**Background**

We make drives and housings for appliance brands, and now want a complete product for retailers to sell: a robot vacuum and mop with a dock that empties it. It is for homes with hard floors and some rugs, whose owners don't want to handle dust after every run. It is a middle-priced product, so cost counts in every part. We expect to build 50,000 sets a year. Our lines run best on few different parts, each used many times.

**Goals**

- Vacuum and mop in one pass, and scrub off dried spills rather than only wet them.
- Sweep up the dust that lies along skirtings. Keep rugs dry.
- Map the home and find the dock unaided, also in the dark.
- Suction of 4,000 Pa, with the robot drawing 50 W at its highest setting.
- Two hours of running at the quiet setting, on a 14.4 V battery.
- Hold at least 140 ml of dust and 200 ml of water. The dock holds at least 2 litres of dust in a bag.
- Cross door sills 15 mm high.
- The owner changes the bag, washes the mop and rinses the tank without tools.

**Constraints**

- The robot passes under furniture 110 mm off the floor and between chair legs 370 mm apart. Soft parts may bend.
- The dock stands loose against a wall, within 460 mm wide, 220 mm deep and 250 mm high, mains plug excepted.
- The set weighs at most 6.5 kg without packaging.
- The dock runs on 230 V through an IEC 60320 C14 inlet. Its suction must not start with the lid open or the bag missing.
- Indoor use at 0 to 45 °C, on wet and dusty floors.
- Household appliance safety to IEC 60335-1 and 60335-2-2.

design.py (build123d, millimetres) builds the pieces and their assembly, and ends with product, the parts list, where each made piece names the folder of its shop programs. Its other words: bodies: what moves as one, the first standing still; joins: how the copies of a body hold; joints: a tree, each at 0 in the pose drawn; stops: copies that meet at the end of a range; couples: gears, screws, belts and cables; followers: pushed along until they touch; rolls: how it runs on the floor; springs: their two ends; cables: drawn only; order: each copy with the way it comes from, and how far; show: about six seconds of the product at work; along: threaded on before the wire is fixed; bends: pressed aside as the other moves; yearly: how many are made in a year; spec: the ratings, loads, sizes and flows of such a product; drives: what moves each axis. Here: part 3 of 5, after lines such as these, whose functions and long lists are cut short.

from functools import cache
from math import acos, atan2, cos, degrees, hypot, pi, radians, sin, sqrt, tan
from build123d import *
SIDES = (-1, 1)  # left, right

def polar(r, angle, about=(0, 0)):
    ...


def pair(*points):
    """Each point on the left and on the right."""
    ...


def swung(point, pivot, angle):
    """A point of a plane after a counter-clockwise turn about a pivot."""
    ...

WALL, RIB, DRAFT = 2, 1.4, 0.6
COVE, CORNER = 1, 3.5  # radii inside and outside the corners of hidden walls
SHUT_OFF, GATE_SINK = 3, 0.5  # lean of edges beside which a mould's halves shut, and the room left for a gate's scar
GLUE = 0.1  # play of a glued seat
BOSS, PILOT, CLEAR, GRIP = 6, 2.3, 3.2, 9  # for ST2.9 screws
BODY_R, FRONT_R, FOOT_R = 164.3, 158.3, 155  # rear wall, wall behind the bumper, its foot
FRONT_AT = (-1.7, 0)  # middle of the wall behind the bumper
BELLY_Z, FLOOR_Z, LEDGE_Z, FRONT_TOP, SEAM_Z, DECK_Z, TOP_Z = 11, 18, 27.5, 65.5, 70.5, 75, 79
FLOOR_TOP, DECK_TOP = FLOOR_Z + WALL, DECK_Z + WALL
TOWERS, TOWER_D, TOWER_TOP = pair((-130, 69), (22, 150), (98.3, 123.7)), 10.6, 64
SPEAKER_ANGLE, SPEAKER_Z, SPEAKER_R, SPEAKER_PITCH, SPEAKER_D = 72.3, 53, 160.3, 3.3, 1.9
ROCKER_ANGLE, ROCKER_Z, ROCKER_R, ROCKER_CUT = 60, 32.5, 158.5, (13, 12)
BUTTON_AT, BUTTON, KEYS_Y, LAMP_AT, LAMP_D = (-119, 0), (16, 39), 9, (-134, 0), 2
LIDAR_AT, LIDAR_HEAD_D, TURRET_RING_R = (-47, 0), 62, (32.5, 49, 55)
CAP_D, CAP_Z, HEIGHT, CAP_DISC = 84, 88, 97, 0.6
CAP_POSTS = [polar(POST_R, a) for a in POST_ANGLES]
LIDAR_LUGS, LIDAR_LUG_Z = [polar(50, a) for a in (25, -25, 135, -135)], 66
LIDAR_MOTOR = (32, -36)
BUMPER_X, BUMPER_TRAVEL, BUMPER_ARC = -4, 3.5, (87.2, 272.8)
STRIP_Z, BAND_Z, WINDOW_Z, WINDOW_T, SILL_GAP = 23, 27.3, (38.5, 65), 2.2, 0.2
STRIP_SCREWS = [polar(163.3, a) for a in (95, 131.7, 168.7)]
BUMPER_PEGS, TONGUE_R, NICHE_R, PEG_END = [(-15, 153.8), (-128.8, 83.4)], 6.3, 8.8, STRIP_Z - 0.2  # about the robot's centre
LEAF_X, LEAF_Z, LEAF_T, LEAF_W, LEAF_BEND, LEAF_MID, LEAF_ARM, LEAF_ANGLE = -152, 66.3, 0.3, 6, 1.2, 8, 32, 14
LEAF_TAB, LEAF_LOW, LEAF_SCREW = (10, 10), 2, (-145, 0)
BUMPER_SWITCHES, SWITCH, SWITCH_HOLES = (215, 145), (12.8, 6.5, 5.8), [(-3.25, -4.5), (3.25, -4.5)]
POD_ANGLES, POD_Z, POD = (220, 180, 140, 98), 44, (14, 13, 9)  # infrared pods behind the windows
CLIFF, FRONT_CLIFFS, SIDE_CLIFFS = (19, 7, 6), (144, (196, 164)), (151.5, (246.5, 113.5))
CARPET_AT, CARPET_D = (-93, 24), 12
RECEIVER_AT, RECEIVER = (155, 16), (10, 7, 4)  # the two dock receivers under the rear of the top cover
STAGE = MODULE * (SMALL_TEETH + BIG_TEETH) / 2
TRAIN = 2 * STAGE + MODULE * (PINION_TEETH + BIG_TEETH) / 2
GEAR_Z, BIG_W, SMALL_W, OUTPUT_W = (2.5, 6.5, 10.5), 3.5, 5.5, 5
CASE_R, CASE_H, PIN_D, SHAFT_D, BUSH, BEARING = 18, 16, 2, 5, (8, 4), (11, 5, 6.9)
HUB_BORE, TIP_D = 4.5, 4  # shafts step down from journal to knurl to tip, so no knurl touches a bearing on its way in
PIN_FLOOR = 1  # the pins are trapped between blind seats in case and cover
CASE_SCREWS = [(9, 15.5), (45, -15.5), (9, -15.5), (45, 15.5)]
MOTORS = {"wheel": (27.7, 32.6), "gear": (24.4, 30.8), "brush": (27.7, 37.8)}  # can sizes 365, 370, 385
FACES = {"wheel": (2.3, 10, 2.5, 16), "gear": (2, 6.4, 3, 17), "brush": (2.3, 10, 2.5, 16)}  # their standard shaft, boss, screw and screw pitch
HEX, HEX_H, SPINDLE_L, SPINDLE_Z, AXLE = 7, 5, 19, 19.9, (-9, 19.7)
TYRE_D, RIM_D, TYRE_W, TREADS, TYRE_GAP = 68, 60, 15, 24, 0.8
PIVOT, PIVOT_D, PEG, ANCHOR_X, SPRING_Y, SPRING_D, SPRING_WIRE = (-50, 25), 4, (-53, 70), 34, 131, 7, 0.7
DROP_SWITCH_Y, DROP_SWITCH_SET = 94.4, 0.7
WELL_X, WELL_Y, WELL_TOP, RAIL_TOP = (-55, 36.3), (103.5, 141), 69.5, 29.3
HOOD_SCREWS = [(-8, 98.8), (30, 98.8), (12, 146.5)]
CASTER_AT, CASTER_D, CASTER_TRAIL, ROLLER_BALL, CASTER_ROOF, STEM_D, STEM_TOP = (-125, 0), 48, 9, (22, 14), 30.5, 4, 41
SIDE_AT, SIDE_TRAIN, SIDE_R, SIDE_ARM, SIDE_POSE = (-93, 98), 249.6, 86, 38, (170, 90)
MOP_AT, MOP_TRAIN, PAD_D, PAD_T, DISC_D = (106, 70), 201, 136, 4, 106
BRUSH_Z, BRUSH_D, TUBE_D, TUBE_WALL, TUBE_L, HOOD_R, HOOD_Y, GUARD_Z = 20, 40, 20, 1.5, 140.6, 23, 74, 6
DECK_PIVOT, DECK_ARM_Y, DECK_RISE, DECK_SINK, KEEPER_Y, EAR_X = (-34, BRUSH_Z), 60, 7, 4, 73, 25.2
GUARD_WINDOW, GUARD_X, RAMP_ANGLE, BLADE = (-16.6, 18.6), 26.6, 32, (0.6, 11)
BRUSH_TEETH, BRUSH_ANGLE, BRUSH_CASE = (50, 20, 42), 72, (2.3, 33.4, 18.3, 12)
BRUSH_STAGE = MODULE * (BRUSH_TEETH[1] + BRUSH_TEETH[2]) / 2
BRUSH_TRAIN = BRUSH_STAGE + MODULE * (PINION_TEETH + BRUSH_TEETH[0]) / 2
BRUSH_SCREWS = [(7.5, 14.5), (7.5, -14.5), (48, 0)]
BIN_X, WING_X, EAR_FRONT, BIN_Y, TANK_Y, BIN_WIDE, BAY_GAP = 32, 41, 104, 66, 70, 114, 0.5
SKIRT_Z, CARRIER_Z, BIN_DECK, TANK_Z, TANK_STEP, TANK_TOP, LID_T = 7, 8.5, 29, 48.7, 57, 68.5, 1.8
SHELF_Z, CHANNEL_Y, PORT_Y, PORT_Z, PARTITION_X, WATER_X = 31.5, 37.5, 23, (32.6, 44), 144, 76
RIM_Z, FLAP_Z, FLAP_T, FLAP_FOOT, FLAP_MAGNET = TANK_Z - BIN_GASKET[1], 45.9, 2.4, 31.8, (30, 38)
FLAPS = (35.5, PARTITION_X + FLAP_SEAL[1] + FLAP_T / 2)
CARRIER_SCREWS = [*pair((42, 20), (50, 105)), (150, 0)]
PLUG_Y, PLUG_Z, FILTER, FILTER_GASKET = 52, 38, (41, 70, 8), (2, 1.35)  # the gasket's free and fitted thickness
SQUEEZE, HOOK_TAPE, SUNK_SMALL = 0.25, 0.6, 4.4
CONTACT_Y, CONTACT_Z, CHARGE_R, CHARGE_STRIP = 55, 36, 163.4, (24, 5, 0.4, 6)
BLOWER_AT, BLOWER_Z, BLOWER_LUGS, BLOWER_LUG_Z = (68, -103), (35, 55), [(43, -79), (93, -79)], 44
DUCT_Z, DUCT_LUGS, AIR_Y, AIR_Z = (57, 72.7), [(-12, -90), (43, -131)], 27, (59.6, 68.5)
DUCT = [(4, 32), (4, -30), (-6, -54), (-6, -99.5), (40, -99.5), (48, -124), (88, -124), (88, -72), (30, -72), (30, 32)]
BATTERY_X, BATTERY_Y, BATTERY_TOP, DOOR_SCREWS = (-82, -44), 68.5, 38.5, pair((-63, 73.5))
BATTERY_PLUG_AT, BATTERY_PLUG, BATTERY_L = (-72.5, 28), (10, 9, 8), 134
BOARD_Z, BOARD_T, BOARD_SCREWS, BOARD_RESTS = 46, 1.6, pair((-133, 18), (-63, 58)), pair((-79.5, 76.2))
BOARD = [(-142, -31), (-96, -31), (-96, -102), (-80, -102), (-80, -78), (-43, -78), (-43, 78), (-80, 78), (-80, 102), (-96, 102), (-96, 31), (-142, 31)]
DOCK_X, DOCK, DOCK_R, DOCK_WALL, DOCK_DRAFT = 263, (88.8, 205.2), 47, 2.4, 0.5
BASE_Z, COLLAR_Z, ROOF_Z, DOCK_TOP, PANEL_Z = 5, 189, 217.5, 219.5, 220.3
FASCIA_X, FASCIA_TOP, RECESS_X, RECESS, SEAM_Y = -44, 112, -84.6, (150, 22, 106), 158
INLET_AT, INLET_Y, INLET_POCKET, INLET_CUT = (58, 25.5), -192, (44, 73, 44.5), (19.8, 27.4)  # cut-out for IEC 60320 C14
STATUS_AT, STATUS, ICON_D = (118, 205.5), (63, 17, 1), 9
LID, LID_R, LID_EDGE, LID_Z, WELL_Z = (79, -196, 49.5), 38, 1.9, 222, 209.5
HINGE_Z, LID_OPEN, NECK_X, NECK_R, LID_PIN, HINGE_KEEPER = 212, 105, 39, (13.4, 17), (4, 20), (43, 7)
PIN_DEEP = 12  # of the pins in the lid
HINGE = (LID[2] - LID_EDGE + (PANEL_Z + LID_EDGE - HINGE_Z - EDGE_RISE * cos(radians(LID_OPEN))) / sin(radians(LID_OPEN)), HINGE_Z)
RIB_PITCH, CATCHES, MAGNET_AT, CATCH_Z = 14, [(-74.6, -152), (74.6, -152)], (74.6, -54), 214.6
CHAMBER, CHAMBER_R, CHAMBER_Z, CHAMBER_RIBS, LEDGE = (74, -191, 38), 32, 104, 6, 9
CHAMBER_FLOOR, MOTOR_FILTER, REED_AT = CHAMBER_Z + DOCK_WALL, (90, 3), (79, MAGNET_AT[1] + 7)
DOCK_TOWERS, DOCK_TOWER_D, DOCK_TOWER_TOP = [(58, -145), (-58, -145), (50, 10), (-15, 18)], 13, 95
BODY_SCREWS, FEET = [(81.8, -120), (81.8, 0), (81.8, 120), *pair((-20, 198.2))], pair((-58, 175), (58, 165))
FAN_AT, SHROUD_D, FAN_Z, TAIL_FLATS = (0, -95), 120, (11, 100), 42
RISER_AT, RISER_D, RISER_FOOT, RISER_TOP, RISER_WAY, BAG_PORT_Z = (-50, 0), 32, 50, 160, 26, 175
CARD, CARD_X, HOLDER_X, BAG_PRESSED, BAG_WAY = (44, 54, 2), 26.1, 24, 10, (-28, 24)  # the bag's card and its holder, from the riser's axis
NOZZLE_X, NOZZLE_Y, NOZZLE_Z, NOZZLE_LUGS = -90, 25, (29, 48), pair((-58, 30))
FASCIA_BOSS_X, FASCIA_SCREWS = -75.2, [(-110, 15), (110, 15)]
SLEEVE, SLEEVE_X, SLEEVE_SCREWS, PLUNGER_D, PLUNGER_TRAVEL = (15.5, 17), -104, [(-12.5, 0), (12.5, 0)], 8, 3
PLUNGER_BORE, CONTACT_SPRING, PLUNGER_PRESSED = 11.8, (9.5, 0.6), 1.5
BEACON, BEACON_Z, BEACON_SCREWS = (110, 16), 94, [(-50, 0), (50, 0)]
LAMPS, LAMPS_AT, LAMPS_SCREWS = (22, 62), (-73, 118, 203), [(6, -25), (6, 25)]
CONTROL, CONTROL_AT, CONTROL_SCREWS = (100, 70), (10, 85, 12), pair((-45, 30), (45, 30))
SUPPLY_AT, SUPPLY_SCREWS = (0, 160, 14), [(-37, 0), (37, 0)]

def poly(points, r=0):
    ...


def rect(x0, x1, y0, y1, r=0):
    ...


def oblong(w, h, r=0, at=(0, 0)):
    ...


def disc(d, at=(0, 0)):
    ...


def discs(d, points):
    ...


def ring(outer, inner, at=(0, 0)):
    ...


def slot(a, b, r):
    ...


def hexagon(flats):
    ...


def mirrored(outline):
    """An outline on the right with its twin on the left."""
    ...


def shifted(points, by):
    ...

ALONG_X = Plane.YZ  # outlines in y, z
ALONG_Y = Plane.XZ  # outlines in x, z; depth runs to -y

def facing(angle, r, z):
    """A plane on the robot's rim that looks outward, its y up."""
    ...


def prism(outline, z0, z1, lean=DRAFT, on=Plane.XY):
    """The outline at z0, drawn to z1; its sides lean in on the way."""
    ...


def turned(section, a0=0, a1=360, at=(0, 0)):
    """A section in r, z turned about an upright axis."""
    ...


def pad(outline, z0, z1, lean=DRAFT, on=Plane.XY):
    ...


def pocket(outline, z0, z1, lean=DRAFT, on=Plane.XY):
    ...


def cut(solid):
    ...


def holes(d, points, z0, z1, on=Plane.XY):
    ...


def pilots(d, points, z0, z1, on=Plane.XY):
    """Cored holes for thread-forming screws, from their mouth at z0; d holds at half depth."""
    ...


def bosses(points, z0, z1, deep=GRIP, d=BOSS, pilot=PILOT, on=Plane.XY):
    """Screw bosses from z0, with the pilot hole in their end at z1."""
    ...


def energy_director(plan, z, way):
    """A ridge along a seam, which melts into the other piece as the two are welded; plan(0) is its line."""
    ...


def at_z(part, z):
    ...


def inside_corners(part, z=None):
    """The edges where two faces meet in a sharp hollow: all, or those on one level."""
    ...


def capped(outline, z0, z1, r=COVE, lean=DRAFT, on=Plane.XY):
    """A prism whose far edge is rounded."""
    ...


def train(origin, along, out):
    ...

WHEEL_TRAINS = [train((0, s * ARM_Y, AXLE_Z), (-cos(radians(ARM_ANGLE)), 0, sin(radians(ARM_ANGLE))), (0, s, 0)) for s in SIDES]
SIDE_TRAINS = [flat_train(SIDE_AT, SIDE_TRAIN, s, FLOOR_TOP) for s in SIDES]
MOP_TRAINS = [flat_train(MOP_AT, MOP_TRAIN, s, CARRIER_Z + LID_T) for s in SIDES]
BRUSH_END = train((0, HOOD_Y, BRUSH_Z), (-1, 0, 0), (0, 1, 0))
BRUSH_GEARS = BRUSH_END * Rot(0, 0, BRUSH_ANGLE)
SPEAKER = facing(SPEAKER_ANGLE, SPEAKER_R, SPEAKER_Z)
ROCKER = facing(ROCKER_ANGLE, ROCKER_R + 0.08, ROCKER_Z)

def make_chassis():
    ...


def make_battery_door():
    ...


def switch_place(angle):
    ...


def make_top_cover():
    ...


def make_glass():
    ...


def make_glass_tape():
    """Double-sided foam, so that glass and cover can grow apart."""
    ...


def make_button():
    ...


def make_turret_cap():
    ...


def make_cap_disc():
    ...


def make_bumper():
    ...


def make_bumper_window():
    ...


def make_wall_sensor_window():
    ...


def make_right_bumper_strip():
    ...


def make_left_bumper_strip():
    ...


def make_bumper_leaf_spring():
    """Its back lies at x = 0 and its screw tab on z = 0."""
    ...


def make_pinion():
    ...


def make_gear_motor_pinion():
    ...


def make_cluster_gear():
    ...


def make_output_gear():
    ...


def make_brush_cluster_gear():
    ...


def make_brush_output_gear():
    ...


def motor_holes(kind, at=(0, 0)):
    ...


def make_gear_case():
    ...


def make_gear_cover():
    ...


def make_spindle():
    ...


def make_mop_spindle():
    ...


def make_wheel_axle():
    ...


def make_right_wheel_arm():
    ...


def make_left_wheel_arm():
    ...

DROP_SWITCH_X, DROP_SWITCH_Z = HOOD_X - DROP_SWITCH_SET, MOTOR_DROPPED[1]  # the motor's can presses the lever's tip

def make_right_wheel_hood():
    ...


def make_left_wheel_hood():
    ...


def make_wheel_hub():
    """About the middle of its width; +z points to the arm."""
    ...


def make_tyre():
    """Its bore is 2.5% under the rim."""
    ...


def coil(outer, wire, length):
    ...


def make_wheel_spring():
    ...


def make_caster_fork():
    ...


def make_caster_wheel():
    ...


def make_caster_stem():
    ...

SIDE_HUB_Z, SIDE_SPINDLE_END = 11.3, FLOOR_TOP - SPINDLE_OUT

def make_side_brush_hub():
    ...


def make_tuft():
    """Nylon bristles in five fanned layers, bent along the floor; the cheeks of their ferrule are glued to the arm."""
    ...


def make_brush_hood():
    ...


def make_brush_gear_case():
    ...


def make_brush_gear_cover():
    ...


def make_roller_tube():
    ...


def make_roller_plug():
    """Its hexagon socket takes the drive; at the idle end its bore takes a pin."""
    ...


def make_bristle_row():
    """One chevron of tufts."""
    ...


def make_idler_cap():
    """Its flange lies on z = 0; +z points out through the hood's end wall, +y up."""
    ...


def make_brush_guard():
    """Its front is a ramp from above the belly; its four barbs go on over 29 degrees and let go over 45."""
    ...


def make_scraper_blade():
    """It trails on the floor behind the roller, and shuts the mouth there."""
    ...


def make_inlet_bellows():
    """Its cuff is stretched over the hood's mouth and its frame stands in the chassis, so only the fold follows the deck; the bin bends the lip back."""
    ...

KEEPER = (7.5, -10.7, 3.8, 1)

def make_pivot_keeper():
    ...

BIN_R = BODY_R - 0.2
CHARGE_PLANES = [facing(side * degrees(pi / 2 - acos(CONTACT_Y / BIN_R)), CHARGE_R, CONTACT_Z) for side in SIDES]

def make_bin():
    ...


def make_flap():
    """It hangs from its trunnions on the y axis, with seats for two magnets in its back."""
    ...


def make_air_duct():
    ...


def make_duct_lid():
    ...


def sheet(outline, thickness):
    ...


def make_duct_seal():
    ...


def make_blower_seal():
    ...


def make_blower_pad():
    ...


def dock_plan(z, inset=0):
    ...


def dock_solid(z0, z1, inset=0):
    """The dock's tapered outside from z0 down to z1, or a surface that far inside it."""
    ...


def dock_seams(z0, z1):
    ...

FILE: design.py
def lid_plan(grow=0):
    return rect(-LID[0] - grow, LID[0] + grow, LID[1] - grow, LID[2] + grow, LID_R + grow)


def chamber_plan(grow=0):
    return rect(-CHAMBER[0] - grow, CHAMBER[0] + grow, CHAMBER[1] - grow, CHAMBER[2] + grow, CHAMBER_R + grow)


def bag_mouth(grow=0):
    return chamber_plan(grow - LEDGE)


def finger_notch(grow, y0):
    section = poly([(-23 - grow, PANEL_Z), (-16 - grow, WELL_Z + 1 - grow), (16 + grow, WELL_Z + 1 - grow), (23 + grow, PANEL_Z)])
    return prism(Sketch([section.face().fillet_2d(3 + grow, section.vertices().group_by(Axis.Y)[0])]), -LID[1] - 3, -y0, 0, ALONG_Y)


def finger_way():
    return finger_notch(0, -DOCK[1] - 30) + prism(rect(-16, 16, LID[1] - 4, LID[1] + 3), PANEL_Z, WELL_Z + 1)


def lid_well(grow):
    return prism(lid_plan(1 + grow), ROOF_Z, WELL_Z - grow) if grow else capped(lid_plan(1), PANEL_Z, WELL_Z)


def neck_way(y0):
    """For the lid's neck, from y0 to the hinge; its sides lean."""
    half = NECK_X + 0.6 + (ROOF_Z - WELL_Z + WALL) * tan(radians(SHUT_OFF))
    return prism(rect(-half, half, y0, HINGE[0]), WELL_Z - WALL, ROOF_Z, SHUT_OFF)


STATUS_PLANE = Plane((-DOCK[0] + (ROOF_Z - STATUS_AT[1]) * tan(radians(DOCK_DRAFT)), *STATUS_AT), x_dir=(0, -1, 0), z_dir=(-1, 0, -tan(radians(DOCK_DRAFT))))
ICONS = [(15.4 * (k - 1.5), 0) for k in range(4)]


HINGE_SCREWS = [(side * HINGE_KEEPER[0], HINGE[0] + HINGE_KEEPER[1]) for side in SIDES]
SADDLE_Z = HINGE_Z - LID_PIN[0] / 2 - 0.08


def make_dock_collar():
    (hy, hz), r = HINGE, LID_PIN[0] / 2 + 0.08
    saddles = Sketch([oblong(1.6, 7.2, 0, (side * (HINGE_KEEPER[0] + dx), hy)).face() for side in SIDES for dx in (-2.8, 2)])
    ribs = mirrored(Sketch([oblong(8, 1.6, 0, (s * (DOCK[0] - 5), y)).face() for s in SIDES for y in (75, 155)]) + Sketch([oblong(1.6, 8, 0, (x, DOCK[1] - 5)).face() for x in (-32, 32)]))
    with BuildPart() as collar:
        pad(dock_plan(ROOF_Z), ROOF_Z, DOCK_TOP, 0)
        fillet(at_z(collar, DOCK_TOP), 1.2)
        pad(dock_plan(ROOF_Z) - dock_plan(ROOF_Z, DOCK_WALL), ROOF_Z, COLLAR_Z, DOCK_DRAFT)
        add(lid_well(WALL))
        fillet(inside_corners(collar, ROOF_Z), DOCK_WALL / 2)
        pad(rect(-LID[0], LID[0], LID[1] + 60, -LID[1], LID_R), DOCK_TOP, PANEL_Z, 30)  # raised panel, in line with the lid
        # ribs that centre it in the body
        add(prism(ribs, ROOF_Z, COLLAR_Z - 4) - (dock_solid(COLLAR_Z, COLLAR_Z - 5, -1) - dock_solid(COLLAR_Z, COLLAR_Z - 5, DOCK_WALL + 0.15)))
        # the lid's well with its finger notch
        add(finger_notch(WALL, 1 - DOCK[1]) & prism(dock_plan(ROOF_Z), ROOF_Z, COLLAR_Z, 0))
        cut(lid_well(0))
        cut(finger_way())
        pocket(bag_mouth(), WELL_Z, WELL_Z - WALL, 0)
        pad(chamber_plan(-0.15) - chamber_plan(-1.4), WELL_Z - WALL, WELL_Z - WALL - 1.5, 0)  # locates the chamber for welding
        pad(discs(8.2, CATCHES), WELL_Z, CATCH_Z)  # seats of the catch magnets
        holes(6 + GLUE, CATCHES, CATCH_Z, CATCH_Z - 3)
        # hinge: the way for the lid's neck, and saddles for its pins, which keepers close
        cut(neck_way(hy - NECK_R[1] - 1.6))
        pad(saddles, ROOF_Z, SADDLE_Z)
        pocket(disc(2 * r, HINGE) + rect(hy - r, hy + r, SADDLE_Z, hz), -NECK_X - 15, NECK_X + 15, 0, ALONG_X)
        bosses(HINGE_SCREWS, ROOF_Z, SADDLE_Z, 7.8)
        bosses(shifted(LAMPS_SCREWS, LAMPS_AT), ROOF_Z, LAMPS_AT[2] + BOARD_T, 12)
        cut(dock_seams(ROOF_Z, COLLAR_Z))
        pocket(oblong(STATUS[0] + 0.3, STATUS[1] + 0.3, 0.5), 0.5, -STATUS[2], 0, STATUS_PLANE)
        holes(ICON_D, ICONS, 0, -3, STATUS_PLANE)
    return collar.part


def make_status_panel():
    return sheet(oblong(*STATUS[:2], 0.5), STATUS[2])


def neck_hollow(side, reach):
    """What the well's edge sweeps inside the lid's neck."""
    return prism(disc(2 * NECK_R[0], HINGE), 0, side * reach, -DOCK_DRAFT, ALONG_X)


def lid_neck():
    """A swan neck from the lid's back edge round to the hinge, which lies under the top panel."""
    (hy, hz), outer, under = HINGE, NECK_R[1], LID_Z - WALL
    wall = (disc(2 * outer, HINGE) & rect(0, hy + 2.1, 0, hz)) + poly([(hy - outer, hz), (LID[2] - 0.1, hz), (LID[2] - 0.1, under), (hy - outer - 0.1, under)])
    haunch = [(-1.7, 3.6 - NECK_R[0]), (-2.6, 1.4 - NECK_R[0]), (-5.6, -0.8 - NECK_R[0])]  # eases the corner that the open lid's stop loads
    spoke = disc(7.6, HINGE) + poly(shifted([(-1.7, 0), *haunch, (2, 1 - outer), (2, 0)], HINGE))
    with BuildPart() as neck:
        pad(wall, -NECK_X, NECK_X, 0, ALONG_X)
        cut([neck_hollow(side, NECK_X) for side in SIDES])
        for side in SIDES:
            pad(spoke, 0, side * NECK_X, DOCK_DRAFT, ALONG_X)
            cut(pilots(LID_PIN[0] - 0.01, [HINGE], side * NECK_X, side * (NECK_X - PIN_DEEP), ALONG_X))
            pocket(disc(LID_PIN[0] - 0.4, HINGE), side * (NECK_X - PIN_DEEP), 0, on=ALONG_X)
        add(prism(oblong(2 * NECK_X, 200), under, hz - outer), mode=Mode.INTERSECT)
    return neck.part


def make_dock_lid():
    under, magnets = LID_Z - WALL, [*CATCHES, MAGNET_AT]
    across = Sketch([oblong(200, 1.2, 0, (0, MAGNET_AT[1] + RIB_PITCH * (k + 0.5))).face() for k in range(-9, 6)])
    along = Sketch([rect(RIB_PITCH * k - 0.6, RIB_PITCH * k + 0.6, CHAMBER[1] + LEDGE - 2.6, HINGE[0] - NECK_R[1] + 1).face() for k in range(-2, 3)])
    with BuildPart() as lid:
        pad(lid_plan(), under, LID_Z, 0)
        fillet(at_z(lid, LID_Z), LID_EDGE)
        pad(poly([(-21, LID[1] + 3), (-18, -DOCK[1] - 2), (18, -DOCK[1] - 2), (21, LID[1] + 3)], 1), under, LID_Z - 0.1, 0)  # finger tab
        pad(lid_plan() - lid_plan(-1.6) - rect(-66, 66, 30, 60), under, ROOF_Z + 0.1)
        # sealing rib, ribs against the vacuum with feet beside the gasket, magnet seats
        pad((across & bag_mouth(8.5)) + (bag_mouth(3.4) - bag_mouth(2)), under, WELL_Z + 2)
        pad(across & (bag_mouth(8.5) - bag_mouth(5.8)), under, WELL_Z)
        pad(along, under, WELL_Z + 4)
        pad(discs(8.2, magnets), under, CATCH_Z + 0.4)
        holes(6 + GLUE, magnets, CATCH_Z + 0.4, CATCH_Z + 3.4)
        add(lid_neck())
    return lid.part


def make_lid_gasket():
    return sheet(bag_mouth(5.2) - bag_mouth(0.4), 3)


def riser_seat():
    return prism(disc(RISER_D + 0.25, RISER_AT), CHAMBER_FLOOR, CHAMBER_Z - 6, DOCK_DRAFT)


def make_bag_chamber():
    rim, frame = WELL_Z - WALL, MOTOR_FILTER[0] - 6
    ribs = Sketch([oblong(2 * CHAMBER[0], RIB, 0, (0, FAN_AT[1] + RIB_PITCH * (k + 0.5))).face() for k in range(-6, 5)])
    with BuildPart() as chamber:
        add(capped(chamber_plan(DOCK_WALL), rim, CHAMBER_Z, 1.5 * DOCK_WALL))
        pocket(chamber_plan(), rim, CHAMBER_FLOOR)
        pad(disc(RISER_D + 4.4, RISER_AT), CHAMBER_Z, CHAMBER_Z - 6)
        bosses(DOCK_TOWERS, CHAMBER_Z, DOCK_TOWER_TOP)
        fillet(inside_corners(chamber, CHAMBER_FLOOR) + inside_corners(chamber, CHAMBER_Z).filter_by(lambda e: e.length > pi * (BOSS - 1)), DOCK_WALL / 2)
        energy_director(lambda grow: chamber_plan(DOCK_WALL / 2 + grow), rim, 1)
        # ribs against the vacuum; the motor's filter lies on their frame, over slots to the fan's eye
        pad((ribs & chamber_plan()) + oblong(frame + RIB, frame + RIB, 0, FAN_AT) - (oblong(frame - RIB, frame - RIB, 0, FAN_AT) - ribs), CHAMBER_FLOOR, CHAMBER_FLOOR + CHAMBER_RIBS)
        pocket(Sketch([oblong(2 * sqrt(22 ** 2 - y ** 2), 10, 4, (FAN_AT[0], FAN_AT[1] + y)).face() for y in (-RIB_PITCH, 0, RIB_PITCH)]), CHAMBER_Z, CHAMBER_FLOOR, 0)
        cut(riser_seat())
        holes(2.4, [BAG_WAY], CHAMBER_Z, CHAMBER_FLOOR)  # the bag switch's lead is cemented in
    return chamber.part


def make_motor_filter():
    return sheet(oblong(MOTOR_FILTER[0], MOTOR_FILTER[0], 3), MOTOR_FILTER[1])


def shroud_windows():
    return prism(mirrored(rect(-32, 32, 30, 70)), BASE_Z, 60, SHUT_OFF)


def make_motor_shroud():
    """About the motor's axis."""
    with BuildPart() as shroud:
        pad(disc(SHROUD_D), BASE_Z, CHAMBER_Z - 0.5)
        pocket(disc(SHROUD_D - 2 * WALL), BASE_Z, CHAMBER_Z)
        cut(shroud_windows())
    return shroud.part


def tail_plan(grow=0):
    """The suction motor's tail, with its two flats."""
    return disc(50 + 2 * grow) & oblong(60, TAIL_FLATS + 2 * grow)


def make_lower_motor_mount():
    """A cup that grips the motor's tail by its flats, with a slot for the key on the base."""
    with BuildPart() as mount:
        add(turned([(10, 0), (29.9, 0), (29.9, 3.2), (28.5, 14), (10, 14)]))
        pocket(tail_plan(-SQUEEZE), FAN_Z[0] - BASE_Z, 14, 0)
        pocket(oblong(64, WALL), 0, 3.2, 0)
    return mount.part


def make_upper_motor_mount():
    """It grips the fan's shell; its lip, which the chamber bends down by 1.2, seals the fan's eye."""
    gap, grip = CHAMBER_Z - FAN_Z[1], 53.5 - SQUEEZE
    with BuildPart() as mount:
        add(turned([(24, 0), (grip, 0), (grip, -10), (56.9, -10), (56.9, 1), (55.9, 2), (26.6, 2), (30.6, gap + 0.7), (30, gap + 1.2), (24, 2)]))
    return mount.part


def nozzle_tunnel():
    return capped(rect(WALL - NOZZLE_Y, NOZZLE_Y - WALL, NOZZLE_Z[0] + WALL, NOZZLE_Z[1] - WALL, 2), NOZZLE_X, RISER_AT[0] + 17.3, lean=DOCK_DRAFT, on=ALONG_X)


def make_dock_nozzle():
    z0, z1 = NOZZLE_Z
    with BuildPart() as nozzle:
        pad(Sketch([slot(at, (at[0], 0.7 * at[1]), 4).face() for at in NOZZLE_LUGS]), z0, z0 + WALL, 0)
        pad(rect(NOZZLE_X, RISER_AT[0] + 19.6, -NOZZLE_Y, NOZZLE_Y), z0, z1)
        pad(disc(RISER_D + 4.4, RISER_AT), z1, z1 + 10)
        fillet(inside_corners(nozzle.part, z1), COVE)
        cut(capped(disc(RISER_D + 1, RISER_AT), z1 + 10, z1, 0.6, 2))
        holes(RISER_WAY, [RISER_AT], z1, z1 - 3)
        cut(nozzle_tunnel())
        holes(CLEAR, NOZZLE_LUGS, z0, z0 + WALL)
    return nozzle.part


def make_nozzle_boot():
    mouth = lambda grow, r: rect(-NOZZLE_Y - grow, NOZZLE_Y + grow, NOZZLE_Z[0] - grow, NOZZLE_Z[1] + grow, r)
    with BuildPart() as boot:
        pad(mouth(2, 4) - mouth(-0.6, 0.1), RECESS_X, -103.5, 0, ALONG_X)
        # a pleat, and a thin lip that follows the robot's back, which bends it by 1
        add(prism(mouth(4, 6) - mouth(1, 3), RECESS_X, -104, 0, ALONG_X) & prism(ring(2 * BIN_R + 17, 2 * BIN_R + 12, (-DOCK_X, 0)), 20, 60, 0))
        pocket(disc(2 * BIN_R - 2, (-DOCK_X, 0)), 20, 60, 0)
        cut(prism(mouth(1.1, 3.1), RECESS_X, -104, 0, ALONG_X) & prism(disc(2 * BIN_R + 10, (-DOCK_X, 0)), 20, 60, 0))
    return boot.part


def make_riser():
    return sheet(ring(RISER_D, RISER_D - 2 * TUBE_WALL), RISER_TOP - RISER_FOOT)


def make_riser_seal():
    return sheet(ring(RISER_D, RISER_WAY), 3)


def elbow_room():
    return (prism(disc(RISER_D + 0.1), RISER_TOP, RISER_TOP - 8, -1) + prism(disc(RISER_D - 1.4), RISER_TOP, BAG_PORT_Z + 15, 1)).rotate(Axis.Z, 180)


def elbow_port():
    return prism(disc(25.6, (0, BAG_PORT_Z)), HOLDER_X, 6, on=ALONG_X)


def make_bag_elbow():
    """About the riser's axis."""
    with BuildPart() as elbow:
        for z in (RISER_TOP - 8, BAG_PORT_Z + 17):
            pad(disc(RISER_D + 4.4), BAG_PORT_Z, z)
        pad(disc(29, (0, BAG_PORT_Z)), 0, HOLDER_X, 0, ALONG_X)
        cut(elbow_room())
        cut(elbow_port())
    return elbow.part


CARD_FOOT, RAIL_Y = BAG_PORT_Z - CARD[1] / 2, CARD[0] / 2 + 0.3
LEVER_ROOT, LEVER_TIP = (-5.85, 0), (6.4, 4)
BAG_SWITCH_Z = CARD_FOOT - swung(LEVER_TIP, LEVER_ROOT, -BAG_PRESSED)[1]


def holder_lips(grow=0, root=0):
    return Sketch([rect(side * (RAIL_Y - 3 - grow), side * (RAIL_Y + root), z - 5 - grow, z + 5 + grow).face() for side in SIDES for z in (BAG_PORT_Z - 18, BAG_PORT_Z + 16)])


def make_bag_holder():
    """About the riser's axis. The bag's card slides down behind its lips, over the seal, and presses the bag switch."""
    port, top, lips = (0, BAG_PORT_Z), BAG_PORT_Z + 24, CARD_X + CARD[2]
    with BuildPart() as holder:
        pad(rect(-RAIL_Y - WALL, RAIL_Y + WALL, BAG_SWITCH_Z - 8, top, 1), HOLDER_X - WALL, HOLDER_X, 0, ALONG_X)
        pad(disc(32.6, port), HOLDER_X - WALL, HOLDER_X - 5, 0, ALONG_X)
        pad(rect(-RAIL_Y - WALL, RAIL_Y + WALL, CARD_FOOT - WALL, top - 1) - rect(-RAIL_Y, RAIL_Y, CARD_FOOT, top) - oblong(24, 20, 0, (0, CARD_FOOT)), HOLDER_X, lips + 1.8, on=ALONG_X)
        pad(holder_lips(0, 0.5), lips, lips + 1.8, 0, ALONG_X)
        pocket(holder_lips(0.5), HOLDER_X - WALL, HOLDER_X, 0, ALONG_X)
        pocket(disc(29 + GLUE, port), HOLDER_X, HOLDER_X - 5, -DRAFT, ALONG_X)
        pad(discs(2 - GLUE, shifted(SWITCH_HOLES, (0, BAG_SWITCH_Z))), HOLDER_X, HOLDER_X + SWITCH[2], on=ALONG_X)
    return holder.part


# The contact's pieces lie along z, which points at the robot; z = 0 is the end of the fascia's bosses.
SLEEVE_L, PLUNGER_COLLAR = FASCIA_BOSS_X - SLEEVE_X, (10.6, 1.5)
PLUNGER_SEAT = SLEEVE_L - 4
PLUNGER_TIP = FASCIA_BOSS_X + DOCK_X - (CHARGE_R + CHARGE_STRIP[2] + PLUNGER_D / 2 - CONTACT_Y * CHARGE_PLANES[1].z_dir.Y) / CHARGE_PLANES[1].z_dir.X + PLUNGER_D / 2
PLUNGER_AT, PLUNGER_STOP = PLUNGER_SEAT - PLUNGER_PRESSED, PLUNGER_SEAT - PLUNGER_COLLAR[1] - PLUNGER_TRAVEL
CONTACT_SPRING_L = PLUNGER_AT - PLUNGER_COLLAR[1] + WALL


def make_contact_housing():
    with BuildPart() as housing:
        pad(slot(*SLEEVE_SCREWS, 4) + oblong(*SLEEVE, 4), 0, -WALL, 0)
        pad(oblong(*SLEEVE, 4), 0, SLEEVE_L)
        fillet(at_z(housing, SLEEVE_L), 1)
        pocket(disc(PLUNGER_BORE), -WALL, PLUNGER_SEAT)
        holes(PLUNGER_D + 0.2, [(0, 0)], PLUNGER_SEAT, SLEEVE_L)
        holes(CLEAR, SLEEVE_SCREWS, -WALL, 0)
    return housing.part


def make_contact_cap():
    """Its peg guides the spring and stops the plunger."""
    with BuildPart() as cap:
        pad(slot(*SLEEVE_SCREWS, 4) + oblong(*SLEEVE, 4), -WALL, -WALL - 1.6, 0)
        pad(disc(7), -WALL, PLUNGER_STOP)
        pocket(disc(3.6), -WALL - 1.6, PLUNGER_STOP)
        holes(CLEAR, SLEEVE_SCREWS, -WALL - 1.6, -WALL)
    return cap.part


def plunger_profile():
    r, (collar, high), tip = PLUNGER_D / 2, PLUNGER_COLLAR, PLUNGER_TIP - PLUNGER_AT
    return [(0, -high), (collar / 2, -high), (collar / 2, 0), (r, 0), (r, tip - r), polar(r, 45, (0, tip - r)), (0, tip)]


def make_contact_plunger():
    points = plunger_profile()
    with BuildPart() as plunger:
        with BuildSketch(Plane.XZ):
            with BuildLine():
                Polyline(points[-1], *points[:5])
                ThreePointArc(*points[4:])
            make_face()
        revolve()
    return plunger.part


def make_contact_spring():
    return coil(*CONTACT_SPRING, CONTACT_SPRING_L)


# ======== Circuit boards, bare
def board(outline, screws):
    return sheet(outline - discs(CLEAR, screws), BOARD_T)


def make_main_board():
    return board(poly(BOARD), BOARD_SCREWS)


def make_dock_board():
    return board(oblong(*CONTROL), CONTROL_SCREWS)


def make_beacon_board():
    return board(oblong(*BEACON), BEACON_SCREWS)


def make_lamp_board():
    return board(oblong(*LAMPS), LAMPS_SCREWS)


# ======== Bought parts, by their outsides
def lathed(section):
    with BuildPart() as part:
        add(turned(section))
    return part.part


def make_screw(d, length, head, high, point):
    with BuildPart() as screw:
        add(turned([(0, -length), (point[0] / 2, -length), (d / 2, point[1] - length), (d / 2, 0), (head / 2, 0), (head / 2, 0.58 * high), (head / 3, high), (0, high)]))
        pocket(oblong(head / 2, 0.6) + oblong(0.6, head / 2), high, 0.45 * high, 0)
    return screw.part


def make_sunk_screw(d, length, head, point):
    with BuildPart() as screw:
        add(turned([(0, -length), (point[0] / 2, -length), (d / 2, point[1] - length), (d / 2, (d - head) / 2), (head / 2, 0), (0, 0)]))
        pocket(hexagon(1.5), 0, -1, 0)
    return screw.part


def make_flange_screw():
    """ST2.2 with a captive washer; z = 0 lies under the washer."""
    with BuildPart() as screw:
        add(make_screw(2.2, 9.5, 4.2, 1.83, (0.4, 1.76)).moved(Pos(0, 0, 0.8)))
        pad(disc(9), 0, 0.8, 0)
    return screw.part


def make_dowel(d, length):
    return lathed([(0, 0), (d / 2 - 0.2, 0), (d / 2, 0.2), (d / 2, length - 0.2), (d / 2 - 0.2, length), (0, length)])


def make_bush(shaft):
    return sheet(ring(BUSH[0], shaft + 0.04), BUSH[1])


def make_motor(kind):
    """Its face lies on z = 0, the can below."""
    (d, length), (shaft, boss, screw, _) = MOTORS[kind], FACES[kind]
    with BuildPart() as can:
        pad(disc(d), 0, -length, 0)
        chamfer(at_z(can, 0), 0.6)
        pad(disc(boss), 0, 1.8, 0)
        pad(Sketch([oblong(2.4, 0.5, 0, (0, s * 8)).face() for s in SIDES]), -length, -length - 2.5, 0)
        if kind == "wheel":  # Hall encoder
            pad(disc(14), -length, -length - 5, 0)
            pad(disc(21), -length - 2.5, -length - 3.5, 0)
        holes(d - 8, [(0, 0)], -4, 4 - length)
        holes(shaft + 0.06, [(0, 0)], 2, 1 - length)
        holes(screw, motor_holes(kind), 0, -3.7)
    return can.part


def make_armature(kind):
    d, length = MOTORS[kind]
    r, core = FACES[kind][0] / 2, d / 2 - 4.4
    return lathed([(0, 1.2 - length), (r, 1.2 - length), (r, 4.2 - length), (core, 4.2 - length), (core, -4.2), (r, -4.2), (r, 7), (0, 7)])


LIDAR_TOP = DECK_Z - 0.5


def make_lidar_base():
    with BuildPart() as base:
        pad(disc(70) + slot((0, 0), LIDAR_MOTOR, 14), LIDAR_TOP, 59.5, 0)
        pad(Sketch([slot(polar(30, degrees(atan2(y, x))), (x, y), 4.5).face() for x, y in LIDAR_LUGS]), LIDAR_LUG_Z, LIDAR_LUG_Z - WALL, 0)
        pad(disc(24, LIDAR_MOTOR), 59.5, 50, 0)
        holes(CLEAR, LIDAR_LUGS, LIDAR_LUG_Z, 60)
        holes(30.1, [(0, 0)], LIDAR_TOP, 66)
        holes(36, [(0, 0)], 66, 62.8)
    return base.part


def make_lidar_head():
    r = LIDAR_HEAD_D / 2
    with BuildPart() as head:
        add(turned([(0, 63), (17.5, 63), (17.5, 65.9), (15, 65.9), (15, LIDAR_TOP + 0.2), (r, LIDAR_TOP + 0.2), (r, 91), (r - 2, 93), (0, 93)]))
        pocket(slot((-3.8, 0), (3.8, 0), 3.6), 0, -9, 0, facing(154, r, 84))  # receiver lens
        pocket(disc(6), 0, -9, 0, facing(95, r, 84))  # laser
    return head.part


def make_blower_housing():
    z0, z1 = BLOWER_Z
    lugs = shifted(BLOWER_LUGS, (-BLOWER_AT[0], -BLOWER_AT[1]))
    with BuildPart() as housing:
        pad(disc(58.6) + rect(-20, 0, -36, 0) + disc(50, (-3.5, -2.5)), z0, z1, 0)
        pad(Sketch([slot((0.7 * x, 0.7 * y), (x, y), 4).face() for x, y in lugs]), BLOWER_LUG_Z, BLOWER_LUG_Z + WALL, 0)
        pocket(disc(55) + rect(-18.4, -1.6, -36, 0), z0 + 7, z1 - 1.5, 0)
        holes(28, [(0, 0)], z1, z1 - 2)
        holes(3.06, [(0, 0)], z0 + 1, z0 + 7)
        holes(CLEAR, lugs, z0, z1)
    return housing.part


def impeller(r, z0, z1, eye):
    pad(disc(2 * r), z0, z0 + 1, 0)
    pad(Sketch([rect(eye, r - 2.5, 4, 5).face().rotate(Axis.Z, a) for a in range(0, 360, 40)]), z0 + 1, z1 - 1, 0)
    pad(ring(2 * r, 2 * eye + 8), z1 - 1, z1, 0)


def make_blower_impeller():
    with BuildPart() as fan:
        impeller(23, BLOWER_Z[0] + 7.2, BLOWER_Z[1] - 1.9, 9)
        pad(disc(3), BLOWER_Z[0] + 1.2, BLOWER_Z[0] + 11, 0)
    return fan.part


def make_dock_motor():
    z0, z1 = FAN_Z
    with BuildPart() as motor:
        add(turned([(0, z0), (25, z0), (25, z0 + 12), (41, z0 + 16), (41, z1 - 30), (53.5, z1 - 28), (53.5, z1), (18, z1), (18, z1 - 1), (52.5, z1 - 1), (52.5, z1 - 18), (4.03, z1 - 18), (4.03, z1 - 32), (19.5, z1 - 32), (19.5, z0 + 14), (4.03, z0 + 14), (4.03, z0 + 3), (0, z0 + 3)]))
        pocket(disc(60) - oblong(70, TAIL_FLATS), z0, z0 + 12, 0)
        holes(9, [polar(33, a) for a in (60, 120, 240, 300)], z0 + 10, z1 - 17)
    return motor.part


def make_dock_motor_rotor():
    z0, z1 = FAN_Z
    with BuildPart() as rotor:
        add(turned([(0, z0 + 3.2), (4, z0 + 3.2), (4, z0 + 14.3), (19, z0 + 14.3), (19, z1 - 32.3), (4, z1 - 32.3), (4, z1 - 8), (0, z1 - 8)]))
        impeller(45, z1 - 13, z1 - 2, 14)
    return rotor.part


def make_battery():
    """Two pairs of 18650 cells end to end, sleeved, with the protection board on top."""
    with BuildPart() as pack:
        pad(slot((-9.3, 9.3), (9.3, 9.3), 9.3) + rect(-9, 9, 9, BATTERY_TOP - FLOOR_Z - 0.1), -BATTERY_L / 2, BATTERY_L / 2, 0, ALONG_Y)
    return pack.part


def make_micro_switch():
    with BuildPart() as switch:
        pad(rect(-SWITCH[0] / 2, SWITCH[0] / 2, -SWITCH[1], 0) - discs(2, SWITCH_HOLES), 0, SWITCH[2], 0)
        pocket(rect(-3.4, -1.4, -1.8, 0), 0.8, 5, 0)
    return switch.part


def make_switch_lever():
    """With the plunger that it lies on. The switch trips after 6 degrees, 1.3 mm at the tip, and takes 7 more."""
    return sheet(poly([(-6, 0), (-5.7, 0), (-5.7, 0.6), (6.5, 3.7), LEVER_TIP, (-6, 0.85)]) + rect(-3, -1.8, -0.6, 1.6), 4)


def make_dock_receiver():
    """It looks along +x and hangs under z = 0."""
    with BuildPart() as receiver:
        pad(oblong(*RECEIVER[:2]), 0, -RECEIVER[2], 0)
        holes(3, [(0, -RECEIVER[2] / 2)], RECEIVER[0] / 2, RECEIVER[0] / 2 - 2, ALONG_X)
    return receiver.part


def make_infrared_pod():
    """It looks along +z; it stands on its -y face."""
    w, h, deep = POD
    with BuildPart() as pod:
        pad(rect(-w / 2, w / 2, 0, h), 0, -deep, 0)
        holes(4, [(-3.4, h / 2), (3.4, h / 2)], 0, -2)
    return pod.part


def make_cliff_sensor():
    with BuildPart() as sensor:
        pad(oblong(CLIFF[1], CLIFF[0]), 0, CLIFF[2], 0)
        pad(ring(4, 2.6), CLIFF[2], CLIFF[2] + WALL, 0)
        holes(4, [(0, -4.5), (0, 4.5)], 0, 1.5)
        pocket(slot((-2.5, 3), (2.5, 3), 1.6), CLIFF[1] / 2, 1, 0, ALONG_X)
    return sensor.part


def panel_barbs(half, panel, width):
    """The two spring wings of a snap-in part, behind its panel."""
    for side in SIDES:
        pad(poly([(side * half, -panel), (side * (half + 0.7), -panel), (side * half, -panel - 5)]), -width / 2, width / 2, 0, ALONG_Y)


def make_rocker():
    with BuildPart() as rocker:
        pad(oblong(ROCKER_CUT[0] + 2.5, ROCKER_CUT[1] + 2.5, 1), 0, 1.6, 0)
        pad(oblong(*ROCKER_CUT), 0, -10, 0)
        panel_barbs(ROCKER_CUT[0] / 2, WALL + 0.1, 6)
        pad(poly([(1.6, -5), (4.2, -5), (2.6, 0), (2.2, 5), (1.6, 5)]), -5, 5, 0, Plane((0, 0, 0), x_dir=(0, 0, 1), z_dir=(-1, 0, 0)))
        pad(Sketch([oblong(3.6, 0.5, 0, (0, y)).face() for y in (-3, 3)]), -10, -14, 0)
    return rocker.part


def make_speaker():
    return lathed([(0, -0.8), (10, -0.8), (10.8, 0), (12, 0), (12, -3), (7, -3.5), (7, -6), (0, -6)])

def make_bin_connector():
    return sheet(oblong(19.8, 6), TANK_Z - PLUG_Z - 0.3)


def make_pump():
    with BuildPart() as pump:
        pad(rect(-9, 9, 0, 16, 2), -22, 0, 0, ALONG_Y)
        pad(disc(15.5, (0, 8)), 0, 20, 0, ALONG_Y)
        pad(discs(3, [(-4, 8), (4, 8)]), -22, -27, 0, ALONG_Y)
    return pump.part


def make_tee():
    with BuildPart() as tee:
        pad(oblong(5, 5), 0, 6, 0)
        pad(disc(3, (0, 3.5)), -7, 7, 0, ALONG_Y)
        pad(disc(3, (0, 3.5)), 0, -7, 0, ALONG_X)
    return tee.part


def make_filter():
    w, length, high = FILTER
    pleats = [(-length / 2 + 2 + k * (length - 4) / 16, 1 + (high - 2.6) * (k % 2)) for k in range(17)]
    with BuildPart() as hepa:
        pad(oblong(w, length, 3) - oblong(w - 6, length - 6), 0, high, 0)
        pad(poly(pleats + [(y, z + 0.7) for y, z in pleats[::-1]]), 2 - w / 2, w / 2 - 2, 0, ALONG_X)
    return hepa.part


def make_dust_bag():
    """Drawn as it goes in through the mouth; the suction blows it out to the chamber's walls."""
    z0, z1, card, port = CHAMBER_FLOOR + CHAMBER_RIBS + MOTOR_FILTER[1], WELL_Z - WALL - 0.3, RISER_AT[0] + CARD_X, (0, BAG_PORT_Z)
    face = card + CARD[2] + 3
    shape = lambda inset: bag_mouth(-0.5 - inset) - rect(-90, face + inset, -RAIL_Y - 4 - inset, 60, 3)
    with BuildPart() as bag:
        pad(shape(0), z0, z1, 0)
        pocket(shape(0.8), z0 + 0.8, z1 - 0.8, 0)
        pad(oblong(*CARD[:2], 3, port), card, card + CARD[2], 0, ALONG_X)
        pad(disc(30, port), card, face + 0.4, 0, ALONG_X)
        holes(RISER_WAY, [port], card, face + 1, ALONG_X)
    return bag.part


def make_mains_inlet():
    """IEC 60320 C14, upright; its flange lies on z = 0."""
    with BuildPart() as inlet:
        pad(oblong(23, 31, 1.5), 0, 2.5, 0)
        pad(oblong(INLET_CUT[0] - 0.2, INLET_CUT[1] - 0.2, 1), 0, -17, 0)
        panel_barbs(INLET_CUT[0] / 2 - 0.1, DOCK_WALL + 0.1, 10)
        pocket(poly([(8.2, -12.2), (8.2, 12.2), (-3.4, 12.2), (-8.2, 7.4), (-8.2, -7.4), (-3.4, -12.2)], 1), 2.5, -14.5, 0)
        pad(Sketch([oblong(4, 2, 0, at).face() for at in ((2, -7), (2, 7), (-2, 0))]), -23, -2, 0)
    return inlet.part


def make_power_supply():
    with BuildPart() as supply:
        pad(slot(*SUPPLY_SCREWS, 5) - discs(CLEAR, SUPPLY_SCREWS), 0, WALL, 0)
        pad(oblong(62, 40, 2), 0, 25, 0)
    return supply.part


# ======== Where the copies go
FLIP = Rot(180, 0, 0)
AT_DOCK, AT_BUMPER = Pos(DOCK_X, 0, 0), Pos(BUMPER_X, 0, 0)
TRAINS = WHEEL_TRAINS + SIDE_TRAINS + MOP_TRAINS
GEARMOTORS = TRAINS[2:]
WHEELS = [place * Pos(0, 0, -TYRE_GAP - TYRE_W / 2) for place in WHEEL_TRAINS]
SIDE_BRUSHES = [Pos(SIDE_AT[0], side * SIDE_AT[1]) * Rot(0, 0, pose) for side, pose in zip(SIDES, SIDE_POSE)]
MOPS = [Pos(*at) for at in pair(MOP_AT)]
ROLLER = Pos(0, 0, BRUSH_Z) * Rot(-90, 0, 0)
CONTACTS = [AT_DOCK * train((FASCIA_BOSS_X, side * CONTACT_Y, CONTACT_Z), (0, 1, 0), (-1, 0, 0)) for side in SIDES]
BEACON_PLACE = AT_DOCK * train((FASCIA_BOSS_X + BOARD_T, 0, BEACON_Z), (0, -1, 0), (-1, 0, 0))
SWITCHES = [train((DROP_SWITCH_X, side * (DROP_SWITCH_Y + SWITCH[2] / 2) - SWITCH[2] / 2, DROP_SWITCH_Z + SWITCH[0] / 2), (0, 0, -1), (0, 1, 0)) for side in SIDES] + [switch_place(a) for a in BUMPER_SWITCHES]
SWITCHES += [AT_DOCK * Pos(*RISER_AT) * ALONG_X.location * Pos(0, BAG_SWITCH_Z, HOLDER_X)]
LEVERS = [place * Pos(*LEVER_ROOT, 0.9) * Rot(0, 0, -pressed) * Pos(-LEVER_ROOT[0], 0) for place, pressed in zip(SWITCHES, (0, 0, 0, 0, BAG_PRESSED))]
PODS = [Pos(*FRONT_AT) * facing(a, FRONT_R - 0.4, POD_Z).location for a in POD_ANGLES]
RECEIVERS = [Pos(*at, DECK_Z) for at in pair(RECEIVER_AT)]
SPINDLES = [place * Pos(0, 0, SPINDLE_Z) * Rot(0, 0, angle - pose) for place, angle, pose in zip(GEARMOTORS, (-SIDE_TRAIN, SIDE_TRAIN, -MOP_TRAIN, MOP_TRAIN), (*SIDE_POSE, 0, 0))]


def heads_up(points, z, place=Pos()):
    return [place * Pos(x, y, z) for x, y in points]


def heads_down(points, z, place=Pos()):
    return [place * Pos(x, y, z) * FLIP for x, y in points]


SCREWS = {
    "Screw": {
        "left hood": heads_down(pair(*HOOD_SCREWS)[::2], FLOOR_Z),
        "right hood": heads_down(HOOD_SCREWS, FLOOR_Z),
        "brush case": heads_up([(-EAR_X, 0), (EAR_X, 0)], WALL, BRUSH_END),
        "blower": heads_up(BLOWER_LUGS, BLOWER_LUG_Z + WALL),
        "duct": heads_up(DUCT_LUGS, DUCT_Z[0] + WALL),
        "lidar": heads_down(shifted(LIDAR_LUGS, LIDAR_AT), LIDAR_LUG_Z - WALL),
        "top": heads_down(TOWERS, TOWER_TOP - WALL),
        "door": heads_down(DOOR_SCREWS, FLOOR_Z - LID_T),
        "carrier": heads_down(CARRIER_SCREWS, CARRIER_Z),
        "dock body": heads_down(BODY_SCREWS, BASE_Z - WALL, AT_DOCK),
        "dock chamber": heads_down(DOCK_TOWERS, DOCK_TOWER_TOP - WALL, AT_DOCK),
        "dock nozzle": heads_up(NOZZLE_LUGS, NOZZLE_Z[0] + WALL, AT_DOCK),
        "dock lamps": heads_down(shifted(LAMPS_SCREWS, LAMPS_AT), LAMPS_AT[2], AT_DOCK),
        "dock supply": heads_up(shifted(SUPPLY_SCREWS, SUPPLY_AT), SUPPLY_AT[2] + WALL, AT_DOCK),
        "dock fascia": heads_up(FASCIA_SCREWS, FASCIA_BOSS_X + WALL, AT_DOCK * ALONG_X.location),
        "dock contacts": [at for place in CONTACTS for at in heads_down(SLEEVE_SCREWS, -WALL - 1.6, place)],
    },
    "Short screw": {
        "keepers": heads_up(pair((DECK_PIVOT[0], KEEPER_Y)), BRUSH_Z + 2.2 + KEEPER[3]),
        "board": heads_up(BOARD_SCREWS, BOARD_Z + BOARD_T),
        "leaf": heads_down([LEAF_SCREW], LEAF_Z),
        "dock board": heads_up(shifted(CONTROL_SCREWS, CONTROL_AT), CONTROL_AT[2] + BOARD_T, AT_DOCK),
        "dock beacon": heads_down(BEACON_SCREWS, 0, BEACON_PLACE),
        "dock hinge": heads_down(HINGE_SCREWS, SADDLE_Z - KEEPER[3], AT_DOCK),
    },
    "Small screw": {
        **{f"cover {k}": heads_up(CASE_SCREWS[:4 if k < 3 else 2], CASE_H + WALL, place) for k, place in enumerate(TRAINS, 1)},
        "cover 7": heads_up(BRUSH_SCREWS, BRUSH_CASE[3] + WALL, BRUSH_GEARS),
        "side drives": [at for place in SIDE_TRAINS for at in heads_up(CASE_SCREWS[2:], CASE_H + 2 * WALL, place)],
        "turret": heads_down(shifted(CAP_POSTS, LIDAR_AT), DECK_TOP),
        "strips": heads_down(pair(*STRIP_SCREWS), BAND_Z - WALL, AT_BUMPER),
    },
    "Motor screw": {
        **{f"motor {k}": heads_up(motor_holes("wheel", (TRAIN, 0)), WALL, place) for k, place in enumerate(WHEEL_TRAINS, 1)},
        "motor 7": heads_up(motor_holes("brush", (BRUSH_TRAIN, 0)), WALL, BRUSH_GEARS),
    },
    "Gear motor screw": {f"motor {k}": heads_up(motor_holes("gear", (TRAIN, 0)), WALL, place) for k, place in enumerate(GEARMOTORS, 3)},
    "Hub screw": {f"hub {k}": heads_down([(0, 0)], SIDE_HUB_Z, place) for k, place in enumerate(SIDE_BRUSHES, 3)},
    "Sunk screw": {"mop drives": [at for place in MOP_TRAINS for at in heads_up(CASE_SCREWS[2:], CASE_H + WALL + LID_T, place)]},
    "Flange screw": {"pegs": heads_down(pair(*BUMPER_PEGS), PEG_END)},
}
MOTOR_PLACES = [place * Pos(TRAIN, 0, 0) for place in TRAINS] + [BRUSH_GEARS * Pos(BRUSH_TRAIN, 0, 0)]


def spread(piece, places):
    return [place * piece for place in places]


def screws(kind, screw):
    return spread(screw, [at for group in SCREWS[kind].values() for at in group])


if __name__ == "__main__":
    assembly = Compound(children=[
        make_chassis(),  # Chassis-1
        make_battery_door(),  # Battery door-1
        Pos(sum(BATTERY_X) / 2, 0, FLOOR_Z) * make_battery(),  # Battery-1
        Pos(BATTERY_PLUG_AT[0], (BATTERY_L + BATTERY_PLUG[1]) / 2, BATTERY_PLUG_AT[1]) * sheet(oblong(*BATTERY_PLUG[:2]), BATTERY_PLUG[2]),  # Battery connector-1
        Pos(0, 0, BOARD_Z) * make_main_board(),  # Main board-1
        make_top_cover(),  # Top cover-1
        Pos(0, 0, DECK_TOP) * make_glass_tape(),  # Glass tape-1
        make_glass(),  # Glass top-1
        Pos(*BUTTON_AT) * make_button(),  # Button-1
        Pos(*LAMP_AT, TOP_Z - 29) * sheet(disc(LAMP_D), 29),  # Light pipe-1
        Pos(*LIDAR_AT) * make_turret_cap(),  # Turret cap-1
        Pos(*LIDAR_AT, HEIGHT - CAP_DISC) * make_cap_disc(),  # Cap disc-1
        Pos(*LIDAR_AT) * make_lidar_base(),  # Lidar base-1
        Pos(*LIDAR_AT) * make_lidar_head(),  # Lidar head-1
        AT_BUMPER * make_bumper(),  # Bumper-1
        AT_BUMPER * make_bumper_window(),  # Bumper window-1
        AT_BUMPER * make_wall_sensor_window(),  # Wall sensor window-1
        AT_BUMPER * make_left_bumper_strip(),  # Left bumper strip-1
        AT_BUMPER * make_right_bumper_strip(),  # Right bumper strip-1
        Pos(LEAF_X, 0, LEAF_Z) * make_bumper_leaf_spring(),  # Bumper leaf spring-1
        *spread(make_micro_switch(), SWITCHES),  # Micro switch
        *spread(make_switch_lever(), LEVERS),  # Switch lever
        *spread(make_infrared_pod(), PODS),  # Infrared sensor
        *spread(make_dock_receiver(), RECEIVERS),  # Dock receiver
        *spread(make_cliff_sensor(), [Rot(0, 0, a) * Pos(r, 0, z) for (r, angles), z in ((FRONT_CLIFFS, FLOOR_Z), (SIDE_CLIFFS, FLOOR_Z - CLIFF[2])) for a in angles]),  # Cliff sensor
        Pos(*CARPET_AT, FLOOR_Z) * sheet(disc(CARPET_D), 9),  # Carpet sensor-1
        ROCKER.location * make_rocker(),  # Power rocker-1
        SPEAKER.location * Pos(0, 0, (SPEAKER_Z - FLOOR_Z) * tan(radians(DRAFT))) * Rot(DRAFT, 0, 0) * make_speaker(),  # Speaker-1
        *spread(make_bin_connector(), [Pos(BIN_X + dx, PLUG_Y, PLUG_Z) * Rot(0, 0, 90) for dx in (-3, 3)]),  # Bin connector
        # wheel modules and caster
        make_left_wheel_hood(),  # Left wheel hood-1
        make_right_wheel_hood(),  # Right wheel hood-1
        WHEEL_TRAINS[0] * make_left_wheel_arm(),  # Left wheel arm-1
        WHEEL_TRAINS[1] * make_right_wheel_arm(),  # Right wheel arm-1
        *spread(make_dowel(PIVOT_D, 45), [Pos(PIVOT[0], s * (WELL_Y[1] + WALL), PIVOT[1]) * Rot(s * 90, 0, 0) for s in SIDES]),  # Arm pin
        *spread(make_wheel_spring(), [Pos(PEG[0] + 2, s * SPRING_Y, PEG[1]) * Rot(0, 90, 0) for s in SIDES]),  # Wheel spring
        *spread(make_motor("wheel"), MOTOR_PLACES[:2]),  # Wheel motor
        *spread(make_armature("wheel"), MOTOR_PLACES[:2]),  # Wheel motor rotor
        *spread(sheet(ring(BEARING[0], 7.34), BEARING[1]), WHEEL_TRAINS),  # Bearing outer ring
        *spread(sheet(ring(BEARING[2], SHAFT_D), BEARING[1]), WHEEL_TRAINS),  # Bearing inner ring
        *spread(make_wheel_axle(), WHEEL_TRAINS),  # Wheel axle
        *spread(make_wheel_hub(), WHEELS),  # Wheel hub
        *spread(make_tyre(), WHEELS),  # Tyre
        Pos(*CASTER_AT) * make_caster_fork(),  # Caster fork-1
        Pos(CASTER_AT[0], -CASTER_TRAIL, ROLLER_BALL[0] / 2) * Rot(0, 90, 0) * make_caster_wheel(),  # Caster wheel-1
        Pos(CASTER_AT[0] - 12, -CASTER_TRAIL, ROLLER_BALL[0] / 2) * Rot(0, 90, 0) * make_dowel(3, 24),  # Caster pin-1
        Pos(*CASTER_AT, STEM_TOP) * make_caster_stem(),  # Caster stem-1
        # gear trains
        *spread(make_gear_case(), GEARMOTORS),  # Gear case
        *spread(make_gear_cover(), TRAINS),  # Gear cover
        *spread(make_motor("gear"), MOTOR_PLACES[2:6]),  # Gear motor
        *spread(make_armature("gear"), MOTOR_PLACES[2:6]),  # Gear motor rotor
        *spread(make_pinion(), [at * Pos(0, 0, WALL + 0.2) for at in MOTOR_PLACES[:2] + MOTOR_PLACES[6:]]),  # Pinion
        *spread(make_gear_motor_pinion(), [at * Pos(0, 0, WALL + 0.2) for at in MOTOR_PLACES[2:6]]),  # Gear motor pinion
        *spread(make_cluster_gear(), [at * Pos(x, 0, z) for at in TRAINS for x, z in zip((2 * STAGE, STAGE), GEAR_Z)]),  # Cluster gear
        *spread(make_dowel(PIN_D, CASE_H), [at * Pos(x, 0, PIN_FLOOR) for at in TRAINS for x in (2 * STAGE, STAGE)]),  # Gear pin
        *spread(make_output_gear(), [at * Pos(0, 0, GEAR_Z[2]) for at in TRAINS]),  # Output gear
        *spread(make_bush(SHAFT_D), [at * Pos(0, 0, CASE_H - 0.3) for at in GEARMOTORS] + [BRUSH_GEARS * Pos(0, 0, -1.7)]),  # Bush
        *spread(make_bush(TIP_D), [at * Pos(0, 0, CASE_H - 0.3) for at in WHEEL_TRAINS] + [at * Pos(0, 0, 1) for at in GEARMOTORS] + [BRUSH_GEARS * Pos(0, 0, BRUSH_CASE[3] - 0.3)]),  # Tip bush
        *spread(make_spindle(), SPINDLES[:2] + [BRUSH_END * Pos(0, 0, -1.9) * FLIP]),  # Spindle
        *spread(make_mop_spindle(), SPINDLES[2:]),  # Mop spindle
        # brushes
        *spread(make_side_brush_hub(), SIDE_BRUSHES),  # Side brush hub
        *spread(make_tuft(), [at * Rot(0, 0, a) for at in SIDE_BRUSHES for a in (0, 120, 240)]),  # Side brush tuft
        make_brush_hood(),  # Brush hood-1
        BRUSH_GEARS * make_brush_gear_case(),  # Brush gear case-1
        BRUSH_GEARS * make_brush_gear_cover(),  # Brush gear cover-1
        MOTOR_PLACES[6] * make_motor("brush"),  # Brush motor-1
        MOTOR_PLACES[6] * make_armature("brush"),  # Brush motor rotor-1
        BRUSH_GEARS * Pos(BRUSH_STAGE, 0, GEAR_Z[0]) * make_brush_cluster_gear(),  # Brush cluster gear-1
        BRUSH_GEARS * Pos(BRUSH_STAGE, 0, PIN_FLOOR) * make_dowel(PIN_D, BRUSH_CASE[3]),  # Brush gear pin-1
        BRUSH_GEARS * Pos(0, 0, GEAR_Z[1]) * make_brush_output_gear(),  # Brush output gear-1
        ROLLER * make_roller_tube(),  # Roller tube-1
        *spread(make_roller_plug(), [ROLLER * end * Pos(0, 0, TUBE_L / 2) for end in (FLIP, Pos())]),  # Roller plug
        *spread(make_bristle_row(), [ROLLER * Rot(0, 0, a) for a in range(0, 360, 90)]),  # Bristle row
        ROLLER * FLIP * Pos(0, 0, TUBE_L / 2 - 9.9) * make_dowel(4, 20),  # Roller pin-1
        train((0, 1.7 - HOOD_Y, BRUSH_Z), (1, 0, 0), (0, -1, 0)) * make_idler_cap(),  # Idler cap-1
        make_brush_guard(),  # Brush guard-1
        Pos(GUARD_WINDOW[1] - BLADE[0], 0, BLADE[1] / 2) * Rot(0, 90, 0) * make_scraper_blade(),  # Scraper blade-1
        make_inlet_bellows(),  # Inlet bellows-1
        *spread(make_pivot_keeper(), [Pos(DECK_PIVOT[0], s * KEEPER_Y, BRUSH_Z + 2.2) * Rot(0, 0, 90 - s * 90) for s in SIDES] + heads_up(HINGE_SCREWS, SADDLE_Z - KEEPER[3], AT_DOCK)),  # Pivot keeper
        # air path
        Pos(*BLOWER_AT) * make_blower_housing(),  # Blower-1
        Pos(*BLOWER_AT) * make_blower_impeller(),  # Blower impeller-1
        Pos(BLOWER_AT[0], BLOWER_AT[1] + 2, SHELF_Z + WALL) * make_blower_pad(),  # Blower pad-1
        Pos(*BLOWER_AT, DUCT_Z[0] - 3) * make_blower_seal(),  # Blower seal-1
        make_air_duct(),  # Air duct-1
        make_duct_lid(),  # Duct lid-1
        ALONG_X.location * Pos(0, sum(AIR_Z) / 2, DUCT[-1][0] - 0.1) * make_duct_seal(),  # Duct seal-1
        # bin, tank and mops
        make_bin(),  # Bin-1
        *spread(make_flap(), [Pos(x, 0, FLAP_Z) for x in FLAPS]),  # Flap
